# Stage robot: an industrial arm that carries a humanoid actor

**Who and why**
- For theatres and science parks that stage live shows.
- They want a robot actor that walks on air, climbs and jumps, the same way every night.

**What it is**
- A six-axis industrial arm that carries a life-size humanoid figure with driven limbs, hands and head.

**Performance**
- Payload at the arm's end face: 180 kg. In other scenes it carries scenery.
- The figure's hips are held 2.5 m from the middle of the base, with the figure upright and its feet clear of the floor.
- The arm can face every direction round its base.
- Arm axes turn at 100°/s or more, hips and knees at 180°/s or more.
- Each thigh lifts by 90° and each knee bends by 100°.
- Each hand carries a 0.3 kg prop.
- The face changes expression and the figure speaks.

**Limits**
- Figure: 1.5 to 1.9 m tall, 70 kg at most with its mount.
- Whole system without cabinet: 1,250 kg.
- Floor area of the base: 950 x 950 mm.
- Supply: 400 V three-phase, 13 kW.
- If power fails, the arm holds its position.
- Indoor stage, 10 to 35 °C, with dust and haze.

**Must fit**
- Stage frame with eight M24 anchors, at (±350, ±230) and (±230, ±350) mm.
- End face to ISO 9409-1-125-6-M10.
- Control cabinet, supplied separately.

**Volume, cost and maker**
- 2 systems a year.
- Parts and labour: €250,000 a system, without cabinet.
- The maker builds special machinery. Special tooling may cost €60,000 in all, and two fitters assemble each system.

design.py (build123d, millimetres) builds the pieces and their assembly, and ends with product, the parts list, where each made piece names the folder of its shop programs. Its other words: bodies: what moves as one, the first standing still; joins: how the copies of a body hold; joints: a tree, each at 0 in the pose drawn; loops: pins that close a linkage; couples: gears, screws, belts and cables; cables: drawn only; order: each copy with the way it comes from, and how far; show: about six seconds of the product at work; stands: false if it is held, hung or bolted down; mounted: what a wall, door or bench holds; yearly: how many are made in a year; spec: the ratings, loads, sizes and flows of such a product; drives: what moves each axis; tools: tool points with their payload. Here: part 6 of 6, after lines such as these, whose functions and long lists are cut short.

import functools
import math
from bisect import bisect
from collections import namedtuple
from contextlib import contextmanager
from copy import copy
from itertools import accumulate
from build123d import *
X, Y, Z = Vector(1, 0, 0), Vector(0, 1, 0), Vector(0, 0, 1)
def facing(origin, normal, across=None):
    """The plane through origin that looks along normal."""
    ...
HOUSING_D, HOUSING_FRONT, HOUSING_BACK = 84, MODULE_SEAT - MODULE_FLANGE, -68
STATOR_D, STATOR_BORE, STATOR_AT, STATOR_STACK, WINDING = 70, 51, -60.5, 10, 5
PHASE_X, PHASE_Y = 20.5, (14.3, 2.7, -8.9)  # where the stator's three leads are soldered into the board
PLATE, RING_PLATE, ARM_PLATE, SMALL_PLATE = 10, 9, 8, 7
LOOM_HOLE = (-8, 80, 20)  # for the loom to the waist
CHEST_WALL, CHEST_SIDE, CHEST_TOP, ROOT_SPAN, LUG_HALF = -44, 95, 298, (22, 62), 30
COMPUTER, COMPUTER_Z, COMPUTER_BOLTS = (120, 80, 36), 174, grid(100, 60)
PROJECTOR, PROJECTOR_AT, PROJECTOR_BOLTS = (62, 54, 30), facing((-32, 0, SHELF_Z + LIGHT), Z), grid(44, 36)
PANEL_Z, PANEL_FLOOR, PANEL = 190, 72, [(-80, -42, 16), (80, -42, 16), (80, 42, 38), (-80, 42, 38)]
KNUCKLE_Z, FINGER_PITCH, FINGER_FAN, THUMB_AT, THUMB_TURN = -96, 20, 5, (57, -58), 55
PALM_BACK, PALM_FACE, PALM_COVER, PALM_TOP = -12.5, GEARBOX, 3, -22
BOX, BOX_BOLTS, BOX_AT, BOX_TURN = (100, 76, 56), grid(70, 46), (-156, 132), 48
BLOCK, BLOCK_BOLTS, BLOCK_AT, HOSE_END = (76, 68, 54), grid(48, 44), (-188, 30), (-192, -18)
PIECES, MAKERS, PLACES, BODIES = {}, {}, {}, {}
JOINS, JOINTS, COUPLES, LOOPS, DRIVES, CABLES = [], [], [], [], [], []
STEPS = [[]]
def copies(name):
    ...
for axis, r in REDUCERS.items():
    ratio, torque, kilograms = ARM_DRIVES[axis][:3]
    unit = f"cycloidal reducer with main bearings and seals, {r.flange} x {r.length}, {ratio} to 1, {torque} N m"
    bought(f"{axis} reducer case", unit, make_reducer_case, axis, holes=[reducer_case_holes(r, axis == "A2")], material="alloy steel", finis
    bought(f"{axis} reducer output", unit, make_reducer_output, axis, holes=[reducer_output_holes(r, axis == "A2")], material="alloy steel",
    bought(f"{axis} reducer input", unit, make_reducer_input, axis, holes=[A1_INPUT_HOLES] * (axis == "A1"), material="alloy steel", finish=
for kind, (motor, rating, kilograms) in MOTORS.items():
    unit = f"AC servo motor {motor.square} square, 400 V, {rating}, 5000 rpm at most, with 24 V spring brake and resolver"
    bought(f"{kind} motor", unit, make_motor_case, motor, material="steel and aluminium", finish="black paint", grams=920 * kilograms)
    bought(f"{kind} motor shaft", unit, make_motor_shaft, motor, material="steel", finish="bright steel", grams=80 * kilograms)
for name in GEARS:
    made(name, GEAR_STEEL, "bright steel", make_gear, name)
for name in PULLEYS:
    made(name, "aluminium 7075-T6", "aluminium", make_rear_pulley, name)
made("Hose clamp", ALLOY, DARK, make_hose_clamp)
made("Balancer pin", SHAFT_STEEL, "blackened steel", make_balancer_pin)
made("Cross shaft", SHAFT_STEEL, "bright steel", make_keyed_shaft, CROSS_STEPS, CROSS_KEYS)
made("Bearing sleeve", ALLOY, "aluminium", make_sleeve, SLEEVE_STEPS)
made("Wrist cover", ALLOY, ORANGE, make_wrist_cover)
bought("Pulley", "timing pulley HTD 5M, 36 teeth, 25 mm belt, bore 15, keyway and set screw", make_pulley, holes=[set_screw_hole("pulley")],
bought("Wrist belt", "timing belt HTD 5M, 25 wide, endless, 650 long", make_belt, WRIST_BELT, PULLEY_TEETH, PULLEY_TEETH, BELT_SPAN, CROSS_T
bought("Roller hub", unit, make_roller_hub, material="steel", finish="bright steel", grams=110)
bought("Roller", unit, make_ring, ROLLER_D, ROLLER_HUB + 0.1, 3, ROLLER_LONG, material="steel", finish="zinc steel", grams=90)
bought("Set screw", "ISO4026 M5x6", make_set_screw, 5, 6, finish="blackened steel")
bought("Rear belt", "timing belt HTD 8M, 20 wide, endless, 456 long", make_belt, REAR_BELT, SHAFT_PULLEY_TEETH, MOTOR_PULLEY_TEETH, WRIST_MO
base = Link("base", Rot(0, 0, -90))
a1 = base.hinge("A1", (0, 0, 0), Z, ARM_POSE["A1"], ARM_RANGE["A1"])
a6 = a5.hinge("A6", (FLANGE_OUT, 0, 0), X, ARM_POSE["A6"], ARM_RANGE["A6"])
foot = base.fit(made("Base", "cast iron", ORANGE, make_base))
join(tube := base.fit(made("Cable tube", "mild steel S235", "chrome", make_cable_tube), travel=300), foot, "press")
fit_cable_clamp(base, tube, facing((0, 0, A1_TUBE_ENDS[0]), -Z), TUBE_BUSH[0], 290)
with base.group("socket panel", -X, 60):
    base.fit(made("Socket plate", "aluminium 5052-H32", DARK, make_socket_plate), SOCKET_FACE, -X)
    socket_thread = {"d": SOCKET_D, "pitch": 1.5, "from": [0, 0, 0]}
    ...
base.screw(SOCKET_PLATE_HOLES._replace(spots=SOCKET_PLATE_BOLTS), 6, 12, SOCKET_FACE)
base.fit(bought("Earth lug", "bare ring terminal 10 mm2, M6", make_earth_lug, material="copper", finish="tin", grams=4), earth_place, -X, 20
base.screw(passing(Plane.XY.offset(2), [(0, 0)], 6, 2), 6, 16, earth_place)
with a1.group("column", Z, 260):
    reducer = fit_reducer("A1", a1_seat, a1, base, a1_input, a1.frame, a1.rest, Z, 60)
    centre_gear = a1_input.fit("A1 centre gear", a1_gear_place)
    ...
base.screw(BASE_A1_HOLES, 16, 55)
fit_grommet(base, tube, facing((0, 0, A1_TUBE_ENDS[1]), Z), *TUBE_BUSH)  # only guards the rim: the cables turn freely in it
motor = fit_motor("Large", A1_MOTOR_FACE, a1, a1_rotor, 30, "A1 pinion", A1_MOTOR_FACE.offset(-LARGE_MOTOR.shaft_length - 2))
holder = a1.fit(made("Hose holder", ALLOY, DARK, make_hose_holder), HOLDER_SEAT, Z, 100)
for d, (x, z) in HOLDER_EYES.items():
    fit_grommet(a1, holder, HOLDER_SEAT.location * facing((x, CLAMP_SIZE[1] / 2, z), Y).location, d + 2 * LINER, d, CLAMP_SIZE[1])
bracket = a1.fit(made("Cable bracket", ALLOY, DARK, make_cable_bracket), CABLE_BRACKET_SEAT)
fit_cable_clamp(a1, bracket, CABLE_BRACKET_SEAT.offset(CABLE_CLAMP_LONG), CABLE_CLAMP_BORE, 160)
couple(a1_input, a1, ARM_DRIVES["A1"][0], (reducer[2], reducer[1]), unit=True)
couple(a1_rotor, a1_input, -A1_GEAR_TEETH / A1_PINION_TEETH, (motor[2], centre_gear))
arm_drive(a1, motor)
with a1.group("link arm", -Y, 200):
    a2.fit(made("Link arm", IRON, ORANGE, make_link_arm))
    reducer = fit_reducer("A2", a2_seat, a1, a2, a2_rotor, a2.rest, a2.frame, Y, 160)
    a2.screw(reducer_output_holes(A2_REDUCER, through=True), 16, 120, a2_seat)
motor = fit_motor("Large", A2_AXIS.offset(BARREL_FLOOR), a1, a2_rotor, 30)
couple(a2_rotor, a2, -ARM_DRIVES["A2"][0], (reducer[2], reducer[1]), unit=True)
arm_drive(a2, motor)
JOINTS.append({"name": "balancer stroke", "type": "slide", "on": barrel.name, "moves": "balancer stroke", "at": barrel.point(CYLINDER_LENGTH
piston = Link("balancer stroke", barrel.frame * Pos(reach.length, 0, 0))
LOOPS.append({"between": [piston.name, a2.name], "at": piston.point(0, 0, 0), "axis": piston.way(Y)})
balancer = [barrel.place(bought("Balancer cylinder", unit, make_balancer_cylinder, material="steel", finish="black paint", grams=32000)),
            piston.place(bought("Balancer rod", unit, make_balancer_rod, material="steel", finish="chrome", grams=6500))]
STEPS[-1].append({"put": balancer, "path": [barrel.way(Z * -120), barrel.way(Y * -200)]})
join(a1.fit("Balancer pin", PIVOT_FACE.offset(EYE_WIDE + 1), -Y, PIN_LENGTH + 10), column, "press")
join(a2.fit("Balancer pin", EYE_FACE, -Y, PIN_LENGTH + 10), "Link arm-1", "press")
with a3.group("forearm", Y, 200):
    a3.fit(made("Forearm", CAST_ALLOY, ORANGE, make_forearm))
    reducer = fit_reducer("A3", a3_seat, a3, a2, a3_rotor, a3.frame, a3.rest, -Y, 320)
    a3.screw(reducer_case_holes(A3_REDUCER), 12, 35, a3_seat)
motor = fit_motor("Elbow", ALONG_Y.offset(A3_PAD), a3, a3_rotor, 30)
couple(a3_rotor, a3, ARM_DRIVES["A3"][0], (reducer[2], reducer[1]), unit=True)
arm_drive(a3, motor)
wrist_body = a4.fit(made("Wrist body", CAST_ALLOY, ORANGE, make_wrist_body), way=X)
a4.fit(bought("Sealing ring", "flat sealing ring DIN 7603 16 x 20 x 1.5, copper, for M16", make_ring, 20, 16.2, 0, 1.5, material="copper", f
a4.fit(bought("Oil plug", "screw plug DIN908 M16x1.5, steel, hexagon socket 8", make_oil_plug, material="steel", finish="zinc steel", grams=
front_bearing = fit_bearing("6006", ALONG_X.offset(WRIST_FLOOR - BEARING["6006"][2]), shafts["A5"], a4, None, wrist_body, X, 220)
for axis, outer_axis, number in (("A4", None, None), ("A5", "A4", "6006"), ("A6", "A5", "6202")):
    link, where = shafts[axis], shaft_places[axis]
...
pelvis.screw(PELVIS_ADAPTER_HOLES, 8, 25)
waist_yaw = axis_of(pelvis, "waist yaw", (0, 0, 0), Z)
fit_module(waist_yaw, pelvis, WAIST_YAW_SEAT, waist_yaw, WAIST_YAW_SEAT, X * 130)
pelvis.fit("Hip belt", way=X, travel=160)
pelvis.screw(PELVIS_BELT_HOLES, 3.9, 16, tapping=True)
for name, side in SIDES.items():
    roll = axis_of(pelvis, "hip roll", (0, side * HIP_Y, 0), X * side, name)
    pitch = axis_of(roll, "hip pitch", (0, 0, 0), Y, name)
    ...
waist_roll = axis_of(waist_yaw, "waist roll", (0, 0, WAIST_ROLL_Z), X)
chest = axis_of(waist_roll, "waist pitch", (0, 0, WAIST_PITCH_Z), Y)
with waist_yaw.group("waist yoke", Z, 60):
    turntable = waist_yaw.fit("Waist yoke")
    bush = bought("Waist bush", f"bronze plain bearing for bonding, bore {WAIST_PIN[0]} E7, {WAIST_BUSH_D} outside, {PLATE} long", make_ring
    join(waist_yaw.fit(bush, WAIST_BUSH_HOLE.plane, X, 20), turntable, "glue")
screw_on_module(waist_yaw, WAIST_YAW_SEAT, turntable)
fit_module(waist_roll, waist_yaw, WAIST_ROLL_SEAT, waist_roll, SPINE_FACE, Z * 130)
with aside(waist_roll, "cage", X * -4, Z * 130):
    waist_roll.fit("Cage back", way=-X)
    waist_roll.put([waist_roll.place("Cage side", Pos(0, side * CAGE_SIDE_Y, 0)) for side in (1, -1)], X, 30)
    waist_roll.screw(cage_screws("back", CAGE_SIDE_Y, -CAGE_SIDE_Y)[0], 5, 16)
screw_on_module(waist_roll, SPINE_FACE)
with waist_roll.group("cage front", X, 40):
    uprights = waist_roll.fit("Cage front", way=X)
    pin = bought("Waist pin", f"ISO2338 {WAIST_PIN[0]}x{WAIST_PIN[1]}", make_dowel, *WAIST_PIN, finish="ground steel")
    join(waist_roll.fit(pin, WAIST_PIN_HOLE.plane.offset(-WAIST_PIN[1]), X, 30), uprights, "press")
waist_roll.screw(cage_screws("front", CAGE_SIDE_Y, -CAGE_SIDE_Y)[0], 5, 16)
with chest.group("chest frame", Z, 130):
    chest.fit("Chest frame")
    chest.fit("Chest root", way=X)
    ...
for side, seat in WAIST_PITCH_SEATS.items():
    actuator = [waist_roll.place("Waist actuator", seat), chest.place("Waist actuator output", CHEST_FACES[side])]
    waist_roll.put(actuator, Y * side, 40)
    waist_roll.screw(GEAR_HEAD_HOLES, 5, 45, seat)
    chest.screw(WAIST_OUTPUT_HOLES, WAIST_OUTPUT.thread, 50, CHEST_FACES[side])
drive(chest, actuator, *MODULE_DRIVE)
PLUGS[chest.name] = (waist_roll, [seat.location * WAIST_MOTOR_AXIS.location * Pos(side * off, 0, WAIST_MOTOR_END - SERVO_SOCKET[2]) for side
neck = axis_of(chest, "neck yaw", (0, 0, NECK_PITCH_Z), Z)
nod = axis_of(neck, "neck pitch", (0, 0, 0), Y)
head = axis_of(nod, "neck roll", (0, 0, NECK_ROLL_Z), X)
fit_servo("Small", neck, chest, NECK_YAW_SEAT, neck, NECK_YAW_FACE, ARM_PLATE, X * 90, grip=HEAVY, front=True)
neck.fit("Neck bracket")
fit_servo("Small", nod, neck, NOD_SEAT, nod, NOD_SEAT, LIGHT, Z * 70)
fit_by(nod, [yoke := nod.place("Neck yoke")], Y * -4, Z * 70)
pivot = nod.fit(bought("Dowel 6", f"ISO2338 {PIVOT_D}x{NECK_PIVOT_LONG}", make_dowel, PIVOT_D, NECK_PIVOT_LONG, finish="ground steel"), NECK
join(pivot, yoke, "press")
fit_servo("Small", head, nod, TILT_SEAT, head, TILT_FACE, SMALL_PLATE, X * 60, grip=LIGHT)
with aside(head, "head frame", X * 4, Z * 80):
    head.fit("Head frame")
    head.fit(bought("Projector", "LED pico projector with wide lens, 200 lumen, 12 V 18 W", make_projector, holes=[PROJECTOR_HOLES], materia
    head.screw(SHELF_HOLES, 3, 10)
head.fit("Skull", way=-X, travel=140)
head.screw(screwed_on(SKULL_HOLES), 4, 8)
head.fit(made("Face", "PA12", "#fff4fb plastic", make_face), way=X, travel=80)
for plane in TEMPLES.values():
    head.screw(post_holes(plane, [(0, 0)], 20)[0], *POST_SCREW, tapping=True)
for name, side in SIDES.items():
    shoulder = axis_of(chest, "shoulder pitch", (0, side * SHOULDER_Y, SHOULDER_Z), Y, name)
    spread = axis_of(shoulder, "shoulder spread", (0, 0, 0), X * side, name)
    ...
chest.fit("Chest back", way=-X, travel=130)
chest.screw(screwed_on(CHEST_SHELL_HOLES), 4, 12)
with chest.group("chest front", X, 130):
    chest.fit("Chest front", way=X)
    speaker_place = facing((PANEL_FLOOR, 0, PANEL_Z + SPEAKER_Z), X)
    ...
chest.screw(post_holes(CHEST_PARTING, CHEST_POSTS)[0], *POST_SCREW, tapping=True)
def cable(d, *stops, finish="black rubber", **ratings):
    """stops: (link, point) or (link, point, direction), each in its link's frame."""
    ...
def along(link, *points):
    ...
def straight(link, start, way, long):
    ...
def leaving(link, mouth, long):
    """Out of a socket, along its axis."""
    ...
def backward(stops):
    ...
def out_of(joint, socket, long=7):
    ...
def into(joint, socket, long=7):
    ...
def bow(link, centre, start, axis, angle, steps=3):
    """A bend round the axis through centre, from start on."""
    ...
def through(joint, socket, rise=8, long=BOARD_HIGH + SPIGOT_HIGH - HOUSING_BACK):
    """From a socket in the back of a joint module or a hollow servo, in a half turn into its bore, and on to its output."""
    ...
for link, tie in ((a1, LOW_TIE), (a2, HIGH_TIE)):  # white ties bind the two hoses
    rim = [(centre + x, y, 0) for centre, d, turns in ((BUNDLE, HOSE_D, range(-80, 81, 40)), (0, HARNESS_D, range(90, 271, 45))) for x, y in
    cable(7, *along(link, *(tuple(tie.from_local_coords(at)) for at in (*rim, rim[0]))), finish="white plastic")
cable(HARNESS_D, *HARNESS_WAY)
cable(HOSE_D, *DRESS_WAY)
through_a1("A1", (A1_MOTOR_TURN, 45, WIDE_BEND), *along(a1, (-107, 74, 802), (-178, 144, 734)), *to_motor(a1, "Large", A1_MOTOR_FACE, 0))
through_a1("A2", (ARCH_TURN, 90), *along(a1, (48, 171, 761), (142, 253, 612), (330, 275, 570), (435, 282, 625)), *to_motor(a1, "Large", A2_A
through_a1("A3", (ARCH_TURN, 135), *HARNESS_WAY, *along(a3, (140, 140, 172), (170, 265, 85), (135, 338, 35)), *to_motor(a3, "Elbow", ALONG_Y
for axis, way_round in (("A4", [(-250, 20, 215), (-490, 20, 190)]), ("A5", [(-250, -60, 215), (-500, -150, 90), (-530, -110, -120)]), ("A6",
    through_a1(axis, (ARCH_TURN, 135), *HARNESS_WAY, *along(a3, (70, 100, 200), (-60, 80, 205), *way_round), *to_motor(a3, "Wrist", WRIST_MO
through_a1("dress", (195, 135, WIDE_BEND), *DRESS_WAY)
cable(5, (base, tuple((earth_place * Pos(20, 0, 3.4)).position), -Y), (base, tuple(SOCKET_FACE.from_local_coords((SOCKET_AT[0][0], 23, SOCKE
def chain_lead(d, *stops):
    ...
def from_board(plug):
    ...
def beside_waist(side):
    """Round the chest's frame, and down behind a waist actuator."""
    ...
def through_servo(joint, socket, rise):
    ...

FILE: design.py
for carrier, board in BOARDS:
    for y in PHASE_Y:
        winding = Vector(PHASE_X, y).normalized() * (STATOR_BORE / 2 + 4) + Z * (HOUSING_BACK - STATOR_AT + WINDING)
        cable(1.2, *along(carrier, *(tuple((board * Pos(at)).position) for at in (winding, (winding.X * 0.9, winding.Y * 0.9, -0.9), (PHASE_X, y, -0.2)))), finish="copper")
cable(10, (a6, tuple((block_place * Pos(-20, BLOCK[1] / 2, 24)).position), Z), (a6, tuple((box_place * Pos(-BOX[0] / 2, 10, 24)).position), Plane(box_place).x_dir))
cable(10, *leaving(a6, box_place * facing((BOX[0] / 2, -18, 30), X).location, 20), *along(pelvis, (-160, -58, 275), (-108, -46, 268)), *backward(beside_waist(-1)[:4]), *backward(from_board("feed")))
chain_lead(10, *from_board("waist"), *beside_waist(1), *straight(pelvis, (*LOOM_HOLE[:2], 138), -Z, 30), *along(pelvis, (0, 60, 62), (0, 42, 36)), *into(waist_yaw, 1))
chain_lead(5, *through(waist_yaw, 0), *along(waist_yaw, (12, 8, 149), (34, 24, 156), (46, 26, 184)), *into(waist_roll, 1))
chain_lead(5, *out_of(waist_roll, 0), *along(waist_roll, (44, -42, -6), (34, -62, -28), (12, -65, -28)), *into(chest, 2))
chain_lead(5, *out_of(chest, 3), *along(waist_roll, (-16, -62, -26), (-46, -58, -20), (-68, -32, 0), (-68, 32, 0), (-46, 58, -20), (-16, 62, -26)), *into(chest, 1))
COMPUTER_FRONT = CHEST_WALL + COMPUTER[2]
cable(6, *from_board("computer"), *along(chest, (6, 20, 126)), (chest, (COMPUTER_FRONT, 15, COMPUTER_Z - 30), -X))
cable(3, (chest, (COMPUTER_FRONT, -25, COMPUTER_Z), X), (chest, (PANEL_FLOOR - 10, 0, PANEL_Z - 24), X), (chest, (PANEL_FLOOR + 4, 0, PANEL_Z - 20)), (chest, (PANEL_FLOOR + 5, 0, PANEL_Z + 1), Z))
cable(4, *from_board("neck"), *along(chest, (8, -12, 140), (4, -4, 205), (-22, 0, 232)), *bow(chest, (-27, 0, 254), (-40, 0, 254), Y, 60, 2), *into(neck, 1, 5))
cable(4, *out_of(neck, 0), (chest, (62, 0, 305), Z), *into(nod, 0))
NAPE_LOOP = [(-45, 6, 0), (-59, -3, 7), (-59, -13, 22), (-42, -14, 36), (-21, -6, 46)]  # slack that swings to the right as the head tips back
cable(4, *out_of(nod, 1, 4), *along(neck, *NAPE_LOOP), *into(head, 1, 4))
cable(4, (chest, (COMPUTER_FRONT, 25, COMPUTER_Z + 30), X), *along(chest, (36, 24, 250), (38, 22, 320)), (nod, (32, 20, 40)), *along(head, (38, 26, 20), (30, 40, 56), (4, 44, 65)), (head, (-10, PROJECTOR[1] / 2, 65), -Y))
for name, side in SIDES.items():
    roll, pitch, thigh, shin, ankle, foot_link = (LINKS[f"{name} {axis}"] for axis in ("hip roll", "hip pitch", "hip yaw", "knee", "ankle pitch", "ankle roll"))
    near = (1 + side) // 2
    chain_lead(6, *from_board(f"{name} leg"), *beside_waist(side), *along(pelvis, (-30, side * 76, 150), (-100, side * 80, 125), (-160, side * 84, 50)), *into(roll, 1 - near))
    chain_lead(5, *through(roll, near), *along(roll, (-49.5, side * -12, -2), (-46, side * -32, -14), (-22, side * -46, -24)), *into(pitch, 0, 12))
    chain_lead(5, *through(pitch, 1), *along(pitch, (3, side * 64, 0), (14, side * 69, -4), (29, side * 67, -12), (39, side * 54, -32), (32, side * 24, -46), (13, side * 6, -50)), *backward(through(thigh, 0)))
    chain_lead(5, *out_of(thigh, 1), *along(thigh, (5, 0, -205), (-5, 26, -255), (-5, 48, -296), (0, 51, -330), (0, 52, -357)), *backward(through(shin, 1)))
    chain_lead(5, *out_of(shin, 0), *along(shin, (-24, -51, -30), (-44, -30, -52), (-30, -8, -110), (0, 6, -215), (18, 6, -270)), *into(ankle, 0))
    chain_lead(4, *out_of(ankle, 1, 8), *along(ankle, (-3, 3, -47), (8, -23, -49), (33, -34, -39), (42, -42, -27)), *into(foot_link, 1, 8))

    shoulder, spread, upper, lower, wrist, hand = (LINKS[f"{name} {axis}"] for axis in ("shoulder pitch", "shoulder spread", "shoulder twist", "elbow", "wrist roll", "wrist pitch"))
    cable(4, *from_board(f"{name} arm"), *along(chest, (14, side * 40, 150), (22, side * 30, 205), (24, side * 28, 244)), *into(shoulder, 1 - near))
    cable(4, *through_servo(shoulder, near, 7), *into(spread, 0))
    cable(4, *out_of(spread, 2 - near, 4), *along(spread, (-2, side * 28, -44), (2, side * 12, -60), (-12, side * -6, -68)), *into(upper, 1, 20))
    cable(4, *through_servo(upper, 0, PLATE + 7), *into(lower, 0))
    cable(4, *out_of(lower, 1, 4), *along(lower, (-51, 6, 5), (-54, 0, -25), (-27, 0, -45)), *into(wrist, 1, 28))
    cable(4, *out_of(wrist, 0, 4), *along(lower, (-31, 0, -122), (-30, side * 10, -160)), (wrist, (-33, side * 4, 16)), *into(hand, near, 4))
    for k in range(5):
        carrier, (mouth,) = PLUGS[f"{name} {'thumb' if k == 4 else f'finger {k + 1}'}"]
        for pole in (-1, 1):  # plus, which also carries the bus signal, and ground, each on a pin of its own
            pin, end = PLUGS[hand.name][1][1 - near] * Pos(0, pole * 2, 0), mouth * Pos(pole * 1.5, 0, 0)
            channel = straight(hand, (pole * 1.5, side * 4 if k == 4 else 2 * k - 3, PALM_TOP), -Z, 5 if k == 4 else 22)
            turn_off = [(hand, (pole * 1.5, side * 12, -31), Y * side)] * (k == 4)
            cable(1.4, *leaving(PLUGS[hand.name][0], pin, 5), (hand, (20 + pole, side * 4, -12)), *channel, *turn_off, *backward(leaving(hand, end, 3)))


# ================================================================ the product
SHOW = [{"move": {"A1": 25, "A2": 20, "A3": -15, "A5": -10, "waist yaw": 25, "waist roll": -10, "neck yaw": 25, "neck roll": 10, "left hip roll": 10, "right hip roll": 6, "left hip yaw": -15,
                  "left shoulder twist": -25, "left wrist pitch": -45, "right wrist pitch": -45, "left shoulder spread": 50, "right shoulder spread": 60, "left elbow": 50, "right elbow": 60}, "seconds": 1.5},
        {"move": {"A1": -35, "A2": 40, "A3": -25, "A4": 20, "A5": -25, "A6": -25, "neck yaw": -30, "neck pitch": -15, "left shoulder pitch": -60, "left elbow": 0, "right elbow": 100,
                  "left hip pitch": 40, "left knee": 60, "right hip pitch": -15, "right knee": -70, "left ankle pitch": -25, "right ankle pitch": 20}, "seconds": 1.8},
        {"move": {"A1": -15, "A2": 15, "A3": -5, "A4": -20, "A5": 0, "A6": 25, "waist yaw": 45, "waist pitch": 10, "neck yaw": 0, "left shoulder pitch": 0, "right shoulder pitch": -30, "right elbow": 30,
                  "left hip pitch": -15, "left knee": 0, "right hip pitch": 35, "right knee": 0, "left wrist roll": 60, "right wrist roll": 50, **{f"{name} finger {k}": -50 for name in SIDES for k in range(1, 5)}}, "seconds": 1.5}]
REST = {drive["joint"]: 0 for drive in DRIVES}
SHOW = [{**SHOW[0], "move": REST | SHOW[0]["move"]}, *SHOW[1:], {"move": REST, "seconds": 1.4}]
TOOLS = [{"on": tool_flange, "at": a6.point(0, 0, 0), "payload_kg": 180},
         *({"on": f"{name.title()} palm-1", "at": LINKS[f"{name} wrist pitch"].point(20, 0, KNUCKLE_Z), "payload_kg": 0.3} for name in SIDES)]

product = {"name": "Stage robot: six-axis arm carrying a humanoid figure", "yearly": 2, "pieces": PIECES, "bodies": BODIES, "joins": JOINS, "joints": JOINTS, "couples": COUPLES, "loops": LOOPS,
           "drives": DRIVES, "tools": TOOLS, "order": STEPS[0], "stands": False, "mounted": ["Base-1"], "show": SHOW,
           "cables": CABLES,
           "spec": {"grams": 1110000, "volts": 400, "watts": 13000}}

if __name__ == "__main__":
    assembly = Compound(children=[
        *copies("Base"),  # Base
        *copies("Cable tube"),  # Cable tube
        *copies("Cable clamp 84"),  # Cable clamp 84
        *copies("Grommet 84"),  # Grommet 84
        *copies("Socket plate"),  # Socket plate
        *copies("Base socket"),  # Base socket
        *copies("Socket nut"),  # Socket nut
        *copies("Screw M6x12"),  # Screw M6x12
        *copies("Earth lug"),  # Earth lug
        *copies("Screw M6x16"),  # Screw M6x16
        *copies("A1 reducer case"),  # A1 reducer case
        *copies("A1 reducer output"),  # A1 reducer output
        *copies("A1 reducer input"),  # A1 reducer input
        *copies("A1 centre gear"),  # A1 centre gear
        *copies("Screw M8x30"),  # Screw M8x30
        *copies("Column"),  # Column
        *copies("A1 seal"),  # A1 seal
        *copies("Screw M12x45"),  # Screw M12x45
        *copies("Screw M16x55"),  # Screw M16x55
        *copies("Large motor"),  # Large motor
        *copies("Large motor shaft"),  # Large motor shaft
        *copies("A1 pinion"),  # A1 pinion
        *copies("Screw M12x30"),  # Screw M12x30
        *copies("Hose holder"),  # Hose holder
        *copies("Screw M6x20"),  # Screw M6x20
        *copies("Grommet 50"),  # Grommet 50
        *copies("Grommet 40"),  # Grommet 40
        *copies("Cable bracket"),  # Cable bracket
        *copies("Cable clamp 64"),  # Cable clamp 64
        *copies("Link arm"),  # Link arm
        *copies("A2 reducer case"),  # A2 reducer case
        *copies("A2 reducer output"),  # A2 reducer output
        *copies("A2 reducer input"),  # A2 reducer input
        *copies("Screw M16x120"),  # Screw M16x120
        *copies("Balancer cylinder"),  # Balancer cylinder
        *copies("Balancer rod"),  # Balancer rod
        *copies("Balancer pin"),  # Balancer pin
        *copies("Forearm"),  # Forearm
        *copies("A3 reducer case"),  # A3 reducer case
        *copies("A3 reducer output"),  # A3 reducer output
        *copies("A3 reducer input"),  # A3 reducer input
        *copies("Screw M12x35"),  # Screw M12x35
        *copies("Screw M16x50"),  # Screw M16x50
        *copies("Elbow motor"),  # Elbow motor
        *copies("Elbow motor shaft"),  # Elbow motor shaft
        *copies("Screw M10x30"),  # Screw M10x30
        *copies("A4 reducer case"),  # A4 reducer case
        *copies("A4 reducer output"),  # A4 reducer output
        *copies("A4 reducer input"),  # A4 reducer input
        *copies("Wrist body"),  # Wrist body
        *copies("Screw M10x40"),  # Screw M10x40
        *copies("Sealing ring"),  # Sealing ring
        *copies("Oil plug"),  # Oil plug
        *copies("Bearing 6006 inner ring"),  # Bearing 6006 inner ring
        *copies("Bearing 6006 outer ring"),  # Bearing 6006 outer ring
        *copies("A4 shaft"),  # A4 shaft
        *copies("Key for 45"),  # Key for 45
        *copies("A4 shaft gear"),  # A4 shaft gear
        *copies("Bearing bridge"),  # Bearing bridge
        *copies("Bearing 6812 inner ring"),  # Bearing 6812 inner ring
        *copies("Bearing 6812 outer ring"),  # Bearing 6812 outer ring
        *copies("A5 shaft"),  # A5 shaft
        *copies("Spacer 30 x 2"),  # Spacer 30 x 2
        *copies("Shaft bush"),  # Shaft bush
        *copies("Key for 30"),  # Key for 30
        *copies("A5 shaft pulley"),  # A5 shaft pulley
        *copies("Spacer 30 x 59"),  # Spacer 30 x 59
        *copies("Mitre gear large 30"),  # Mitre gear large 30
        *copies("Set screw"),  # Set screw
        *copies("A6 shaft"),  # A6 shaft
        *copies("Bearing 6202 inner ring"),  # Bearing 6202 inner ring
        *copies("Bearing 6202 outer ring"),  # Bearing 6202 outer ring
        *copies("Key for 15"),  # Key for 15
        *copies("A6 shaft pulley"),  # A6 shaft pulley
        *copies("Mitre gear small 15"),  # Mitre gear small 15
        *copies("Spacer 15 x 6"),  # Spacer 15 x 6
        *copies("Spacer 15 x 3"),  # Spacer 15 x 3
        *copies("Rear belt"),  # Rear belt
        *copies("Pillar"),  # Pillar
        *copies("Motor plate"),  # Motor plate
        *copies("Bearing 6002 inner ring"),  # Bearing 6002 inner ring
        *copies("Bearing 6002 outer ring"),  # Bearing 6002 outer ring
        *copies("Screw M8x110"),  # Screw M8x110
        *copies("Screw M10x35"),  # Screw M10x35
        *copies("Motor slide"),  # Motor slide
        *copies("Screw M8x25"),  # Screw M8x25
        *copies("Wrist motor"),  # Wrist motor
        *copies("Wrist motor shaft"),  # Wrist motor shaft
        *copies("A4 pinion"),  # A4 pinion
        *copies("A5 motor pulley"),  # A5 motor pulley
        *copies("A6 motor pulley"),  # A6 motor pulley
        *copies("Bearing sleeve"),  # Bearing sleeve
        *copies("Cross shaft"),  # Cross shaft
        *copies("Mitre gear large 15"),  # Mitre gear large 15
        *copies("Wrist lid"),  # Wrist lid
        *copies("Screw M5x12"),  # Screw M5x12
        *copies("Swing housing"),  # Swing housing
        *copies("A6 reducer case"),  # A6 reducer case
        *copies("A6 reducer output"),  # A6 reducer output
        *copies("A6 reducer input"),  # A6 reducer input
        *copies("A5 reducer case"),  # A5 reducer case
        *copies("A5 reducer output"),  # A5 reducer output
        *copies("A5 reducer input"),  # A5 reducer input
        *copies("Screw M8x20"),  # Screw M8x20
        *copies("Bearing 6816 inner ring"),  # Bearing 6816 inner ring
        *copies("Bearing 6816 outer ring"),  # Bearing 6816 outer ring
        *copies("Screw M10x25"),  # Screw M10x25
        *copies("Trunnion"),  # Trunnion
        *copies("Plug shaft"),  # Plug shaft
        *copies("Pulley"),  # Pulley
        *copies("Roller hub"),  # Roller hub
        *copies("Roller"),  # Roller
        *copies("Screw M6x35"),  # Screw M6x35
        *copies("Wrist belt"),  # Wrist belt
        *copies("Wrist cover"),  # Wrist cover
        *copies("Screw M5x16"),  # Screw M5x16
        *copies("Tool flange"),  # Tool flange
        *copies("Hose clamp"),  # Hose clamp
        *copies("Elbow holder"),  # Elbow holder
        *copies("Grommet 51"),  # Grommet 51
        *copies("Grommet 41"),  # Grommet 41
        *copies("Adapter flange"),  # Adapter flange
        *copies("Dowel 10"),  # Dowel 10
        *copies("Adapter column"),  # Adapter column
        *copies("Hose bracket"),  # Hose bracket
        *copies("Coupling box"),  # Coupling box
        *copies("Bright screw M5x20"),  # Bright screw M5x20
        *copies("Box plug"),  # Box plug
        *copies("Junction block"),  # Junction block
        *copies("Bus plug"),  # Bus plug
        *copies("Terminal strip"),  # Terminal strip
        *copies("Screw M3x16"),  # Screw M3x16
        *copies("Pelvis frame"),  # Pelvis frame
        *copies("Pelvis rib"),  # Pelvis rib
        *copies("Pelvis deck"),  # Pelvis deck
        *copies("Grommet 20"),  # Grommet 20
        *copies("Wave reducer case"),  # Wave reducer case
        *copies("Wave reducer output"),  # Wave reducer output
        *copies("Wave generator"),  # Wave generator
        *copies("Joint tube"),  # Joint tube
        *copies("Rotor hub"),  # Rotor hub
        *copies("Joint rotor"),  # Joint rotor
        *copies("Encoder ring"),  # Encoder ring
        *copies("Screw M3x10"),  # Screw M3x10
        *copies("Joint housing"),  # Joint housing
        *copies("Joint stator"),  # Joint stator
        *copies("Driver board"),  # Driver board
        *copies("Joint cap"),  # Joint cap
        *copies("Screw M4x20"),  # Screw M4x20
        *copies("Hip belt"),  # Hip belt
        *copies("Tapping screw 3.9x16"),  # Tapping screw 3.9x16
        *copies("Hip yoke"),  # Hip yoke
        *copies("Grommet 25"),  # Grommet 25
        *copies("Thigh frame"),  # Thigh frame
        *copies("Hip bracket"),  # Hip bracket
        *copies("Left thigh back"),  # Left thigh back
        *copies("Screw M4x10"),  # Screw M4x10
        *copies("Left thigh front"),  # Left thigh front
        *copies("Tapping screw 2.9x13"),  # Tapping screw 2.9x13
        *copies("Shin frame"),  # Shin frame
        *copies("Small servo"),  # Small servo
        *copies("Small servo output"),  # Small servo output
        *copies("Ankle bracket"),  # Ankle bracket
        *copies("Foot plate"),  # Foot plate
        *copies("Heel"),  # Heel
        *copies("Screw M3x6"),  # Screw M3x6
        *copies("Forefoot"),  # Forefoot
        *copies("Shin back"),  # Shin back
        *copies("Screw M4x8"),  # Screw M4x8
        *copies("Shin front"),  # Shin front
        *copies("Right thigh back"),  # Right thigh back
        *copies("Right thigh front"),  # Right thigh front
        *copies("Waist yoke"),  # Waist yoke
        *copies("Waist bush"),  # Waist bush
        *copies("Cage back"),  # Cage back
        *copies("Cage side"),  # Cage side
        *copies("Cage front"),  # Cage front
        *copies("Waist pin"),  # Waist pin
        *copies("Chest frame"),  # Chest frame
        *copies("Chest root"),  # Chest root
        *copies("Shoulder lug"),  # Shoulder lug
        *copies("Neck deck"),  # Neck deck
        *copies("Screw M4x12"),  # Screw M4x12
        *copies("Spacer"),  # Spacer
        *copies("Power board"),  # Power board
        *copies("Screw M3x20"),  # Screw M3x20
        *copies("Computer"),  # Computer
        *copies("Waist actuator"),  # Waist actuator
        *copies("Waist actuator output"),  # Waist actuator output
        *copies("Screw M5x45"),  # Screw M5x45
        *copies("Screw M5x50"),  # Screw M5x50
        *copies("Neck bracket"),  # Neck bracket
        *copies("Neck yoke"),  # Neck yoke
        *copies("Dowel 6"),  # Dowel 6
        *copies("Head frame"),  # Head frame
        *copies("Projector"),  # Projector
        *copies("Skull"),  # Skull
        *copies("Face"),  # Face
        *copies("Shoulder servo"),  # Shoulder servo
        *copies("Shoulder servo output"),  # Shoulder servo output
        *copies("Shoulder bracket"),  # Shoulder bracket
        *copies("Spread servo"),  # Spread servo
        *copies("Spread servo output"),  # Spread servo output
        *copies("Upper arm frame"),  # Upper arm frame
        *copies("Screw M4x16"),  # Screw M4x16
        *copies("Twist bracket"),  # Twist bracket
        *copies("Lower arm frame"),  # Lower arm frame
        *copies("Grommet 12"),  # Grommet 12
        *copies("Roll servo"),  # Roll servo
        *copies("Roll servo output"),  # Roll servo output
        *copies("Screw M2x10"),  # Screw M2x10
        *copies("Wrist bracket"),  # Wrist bracket
        *copies("Screw M2.5x8"),  # Screw M2.5x8
        *copies("Wrist servo"),  # Wrist servo
        *copies("Wrist servo output"),  # Wrist servo output
        *copies("Screw M2.5x30"),  # Screw M2.5x30
        *copies("Left palm"),  # Left palm
        *copies("Finger servo"),  # Finger servo
        *copies("Finger servo shaft"),  # Finger servo shaft
        *copies("Finger root"),  # Finger root
        *copies("Finger middle"),  # Finger middle
        *copies("Finger tip"),  # Finger tip
        *copies("Finger pin"),  # Finger pin
        *copies("Finger link"),  # Finger link
        *copies("Link pin"),  # Link pin
        *copies("Palm strap"),  # Palm strap
        *copies("Left thumb base"),  # Left thumb base
        *copies("Elbow pin"),  # Elbow pin
        *copies("Left arm back"),  # Left arm back
        *copies("Left arm front"),  # Left arm front
        *copies("Right palm"),  # Right palm
        *copies("Right thumb base"),  # Right thumb base
        *copies("Right arm back"),  # Right arm back
        *copies("Right arm front"),  # Right arm front
        *copies("Chest back"),  # Chest back
        *copies("Chest front"),  # Chest front
        *copies("Speaker"),  # Speaker
        *copies("Chest panel"),  # Chest panel
        *copies("Belly dome"),  # Belly dome
    ])
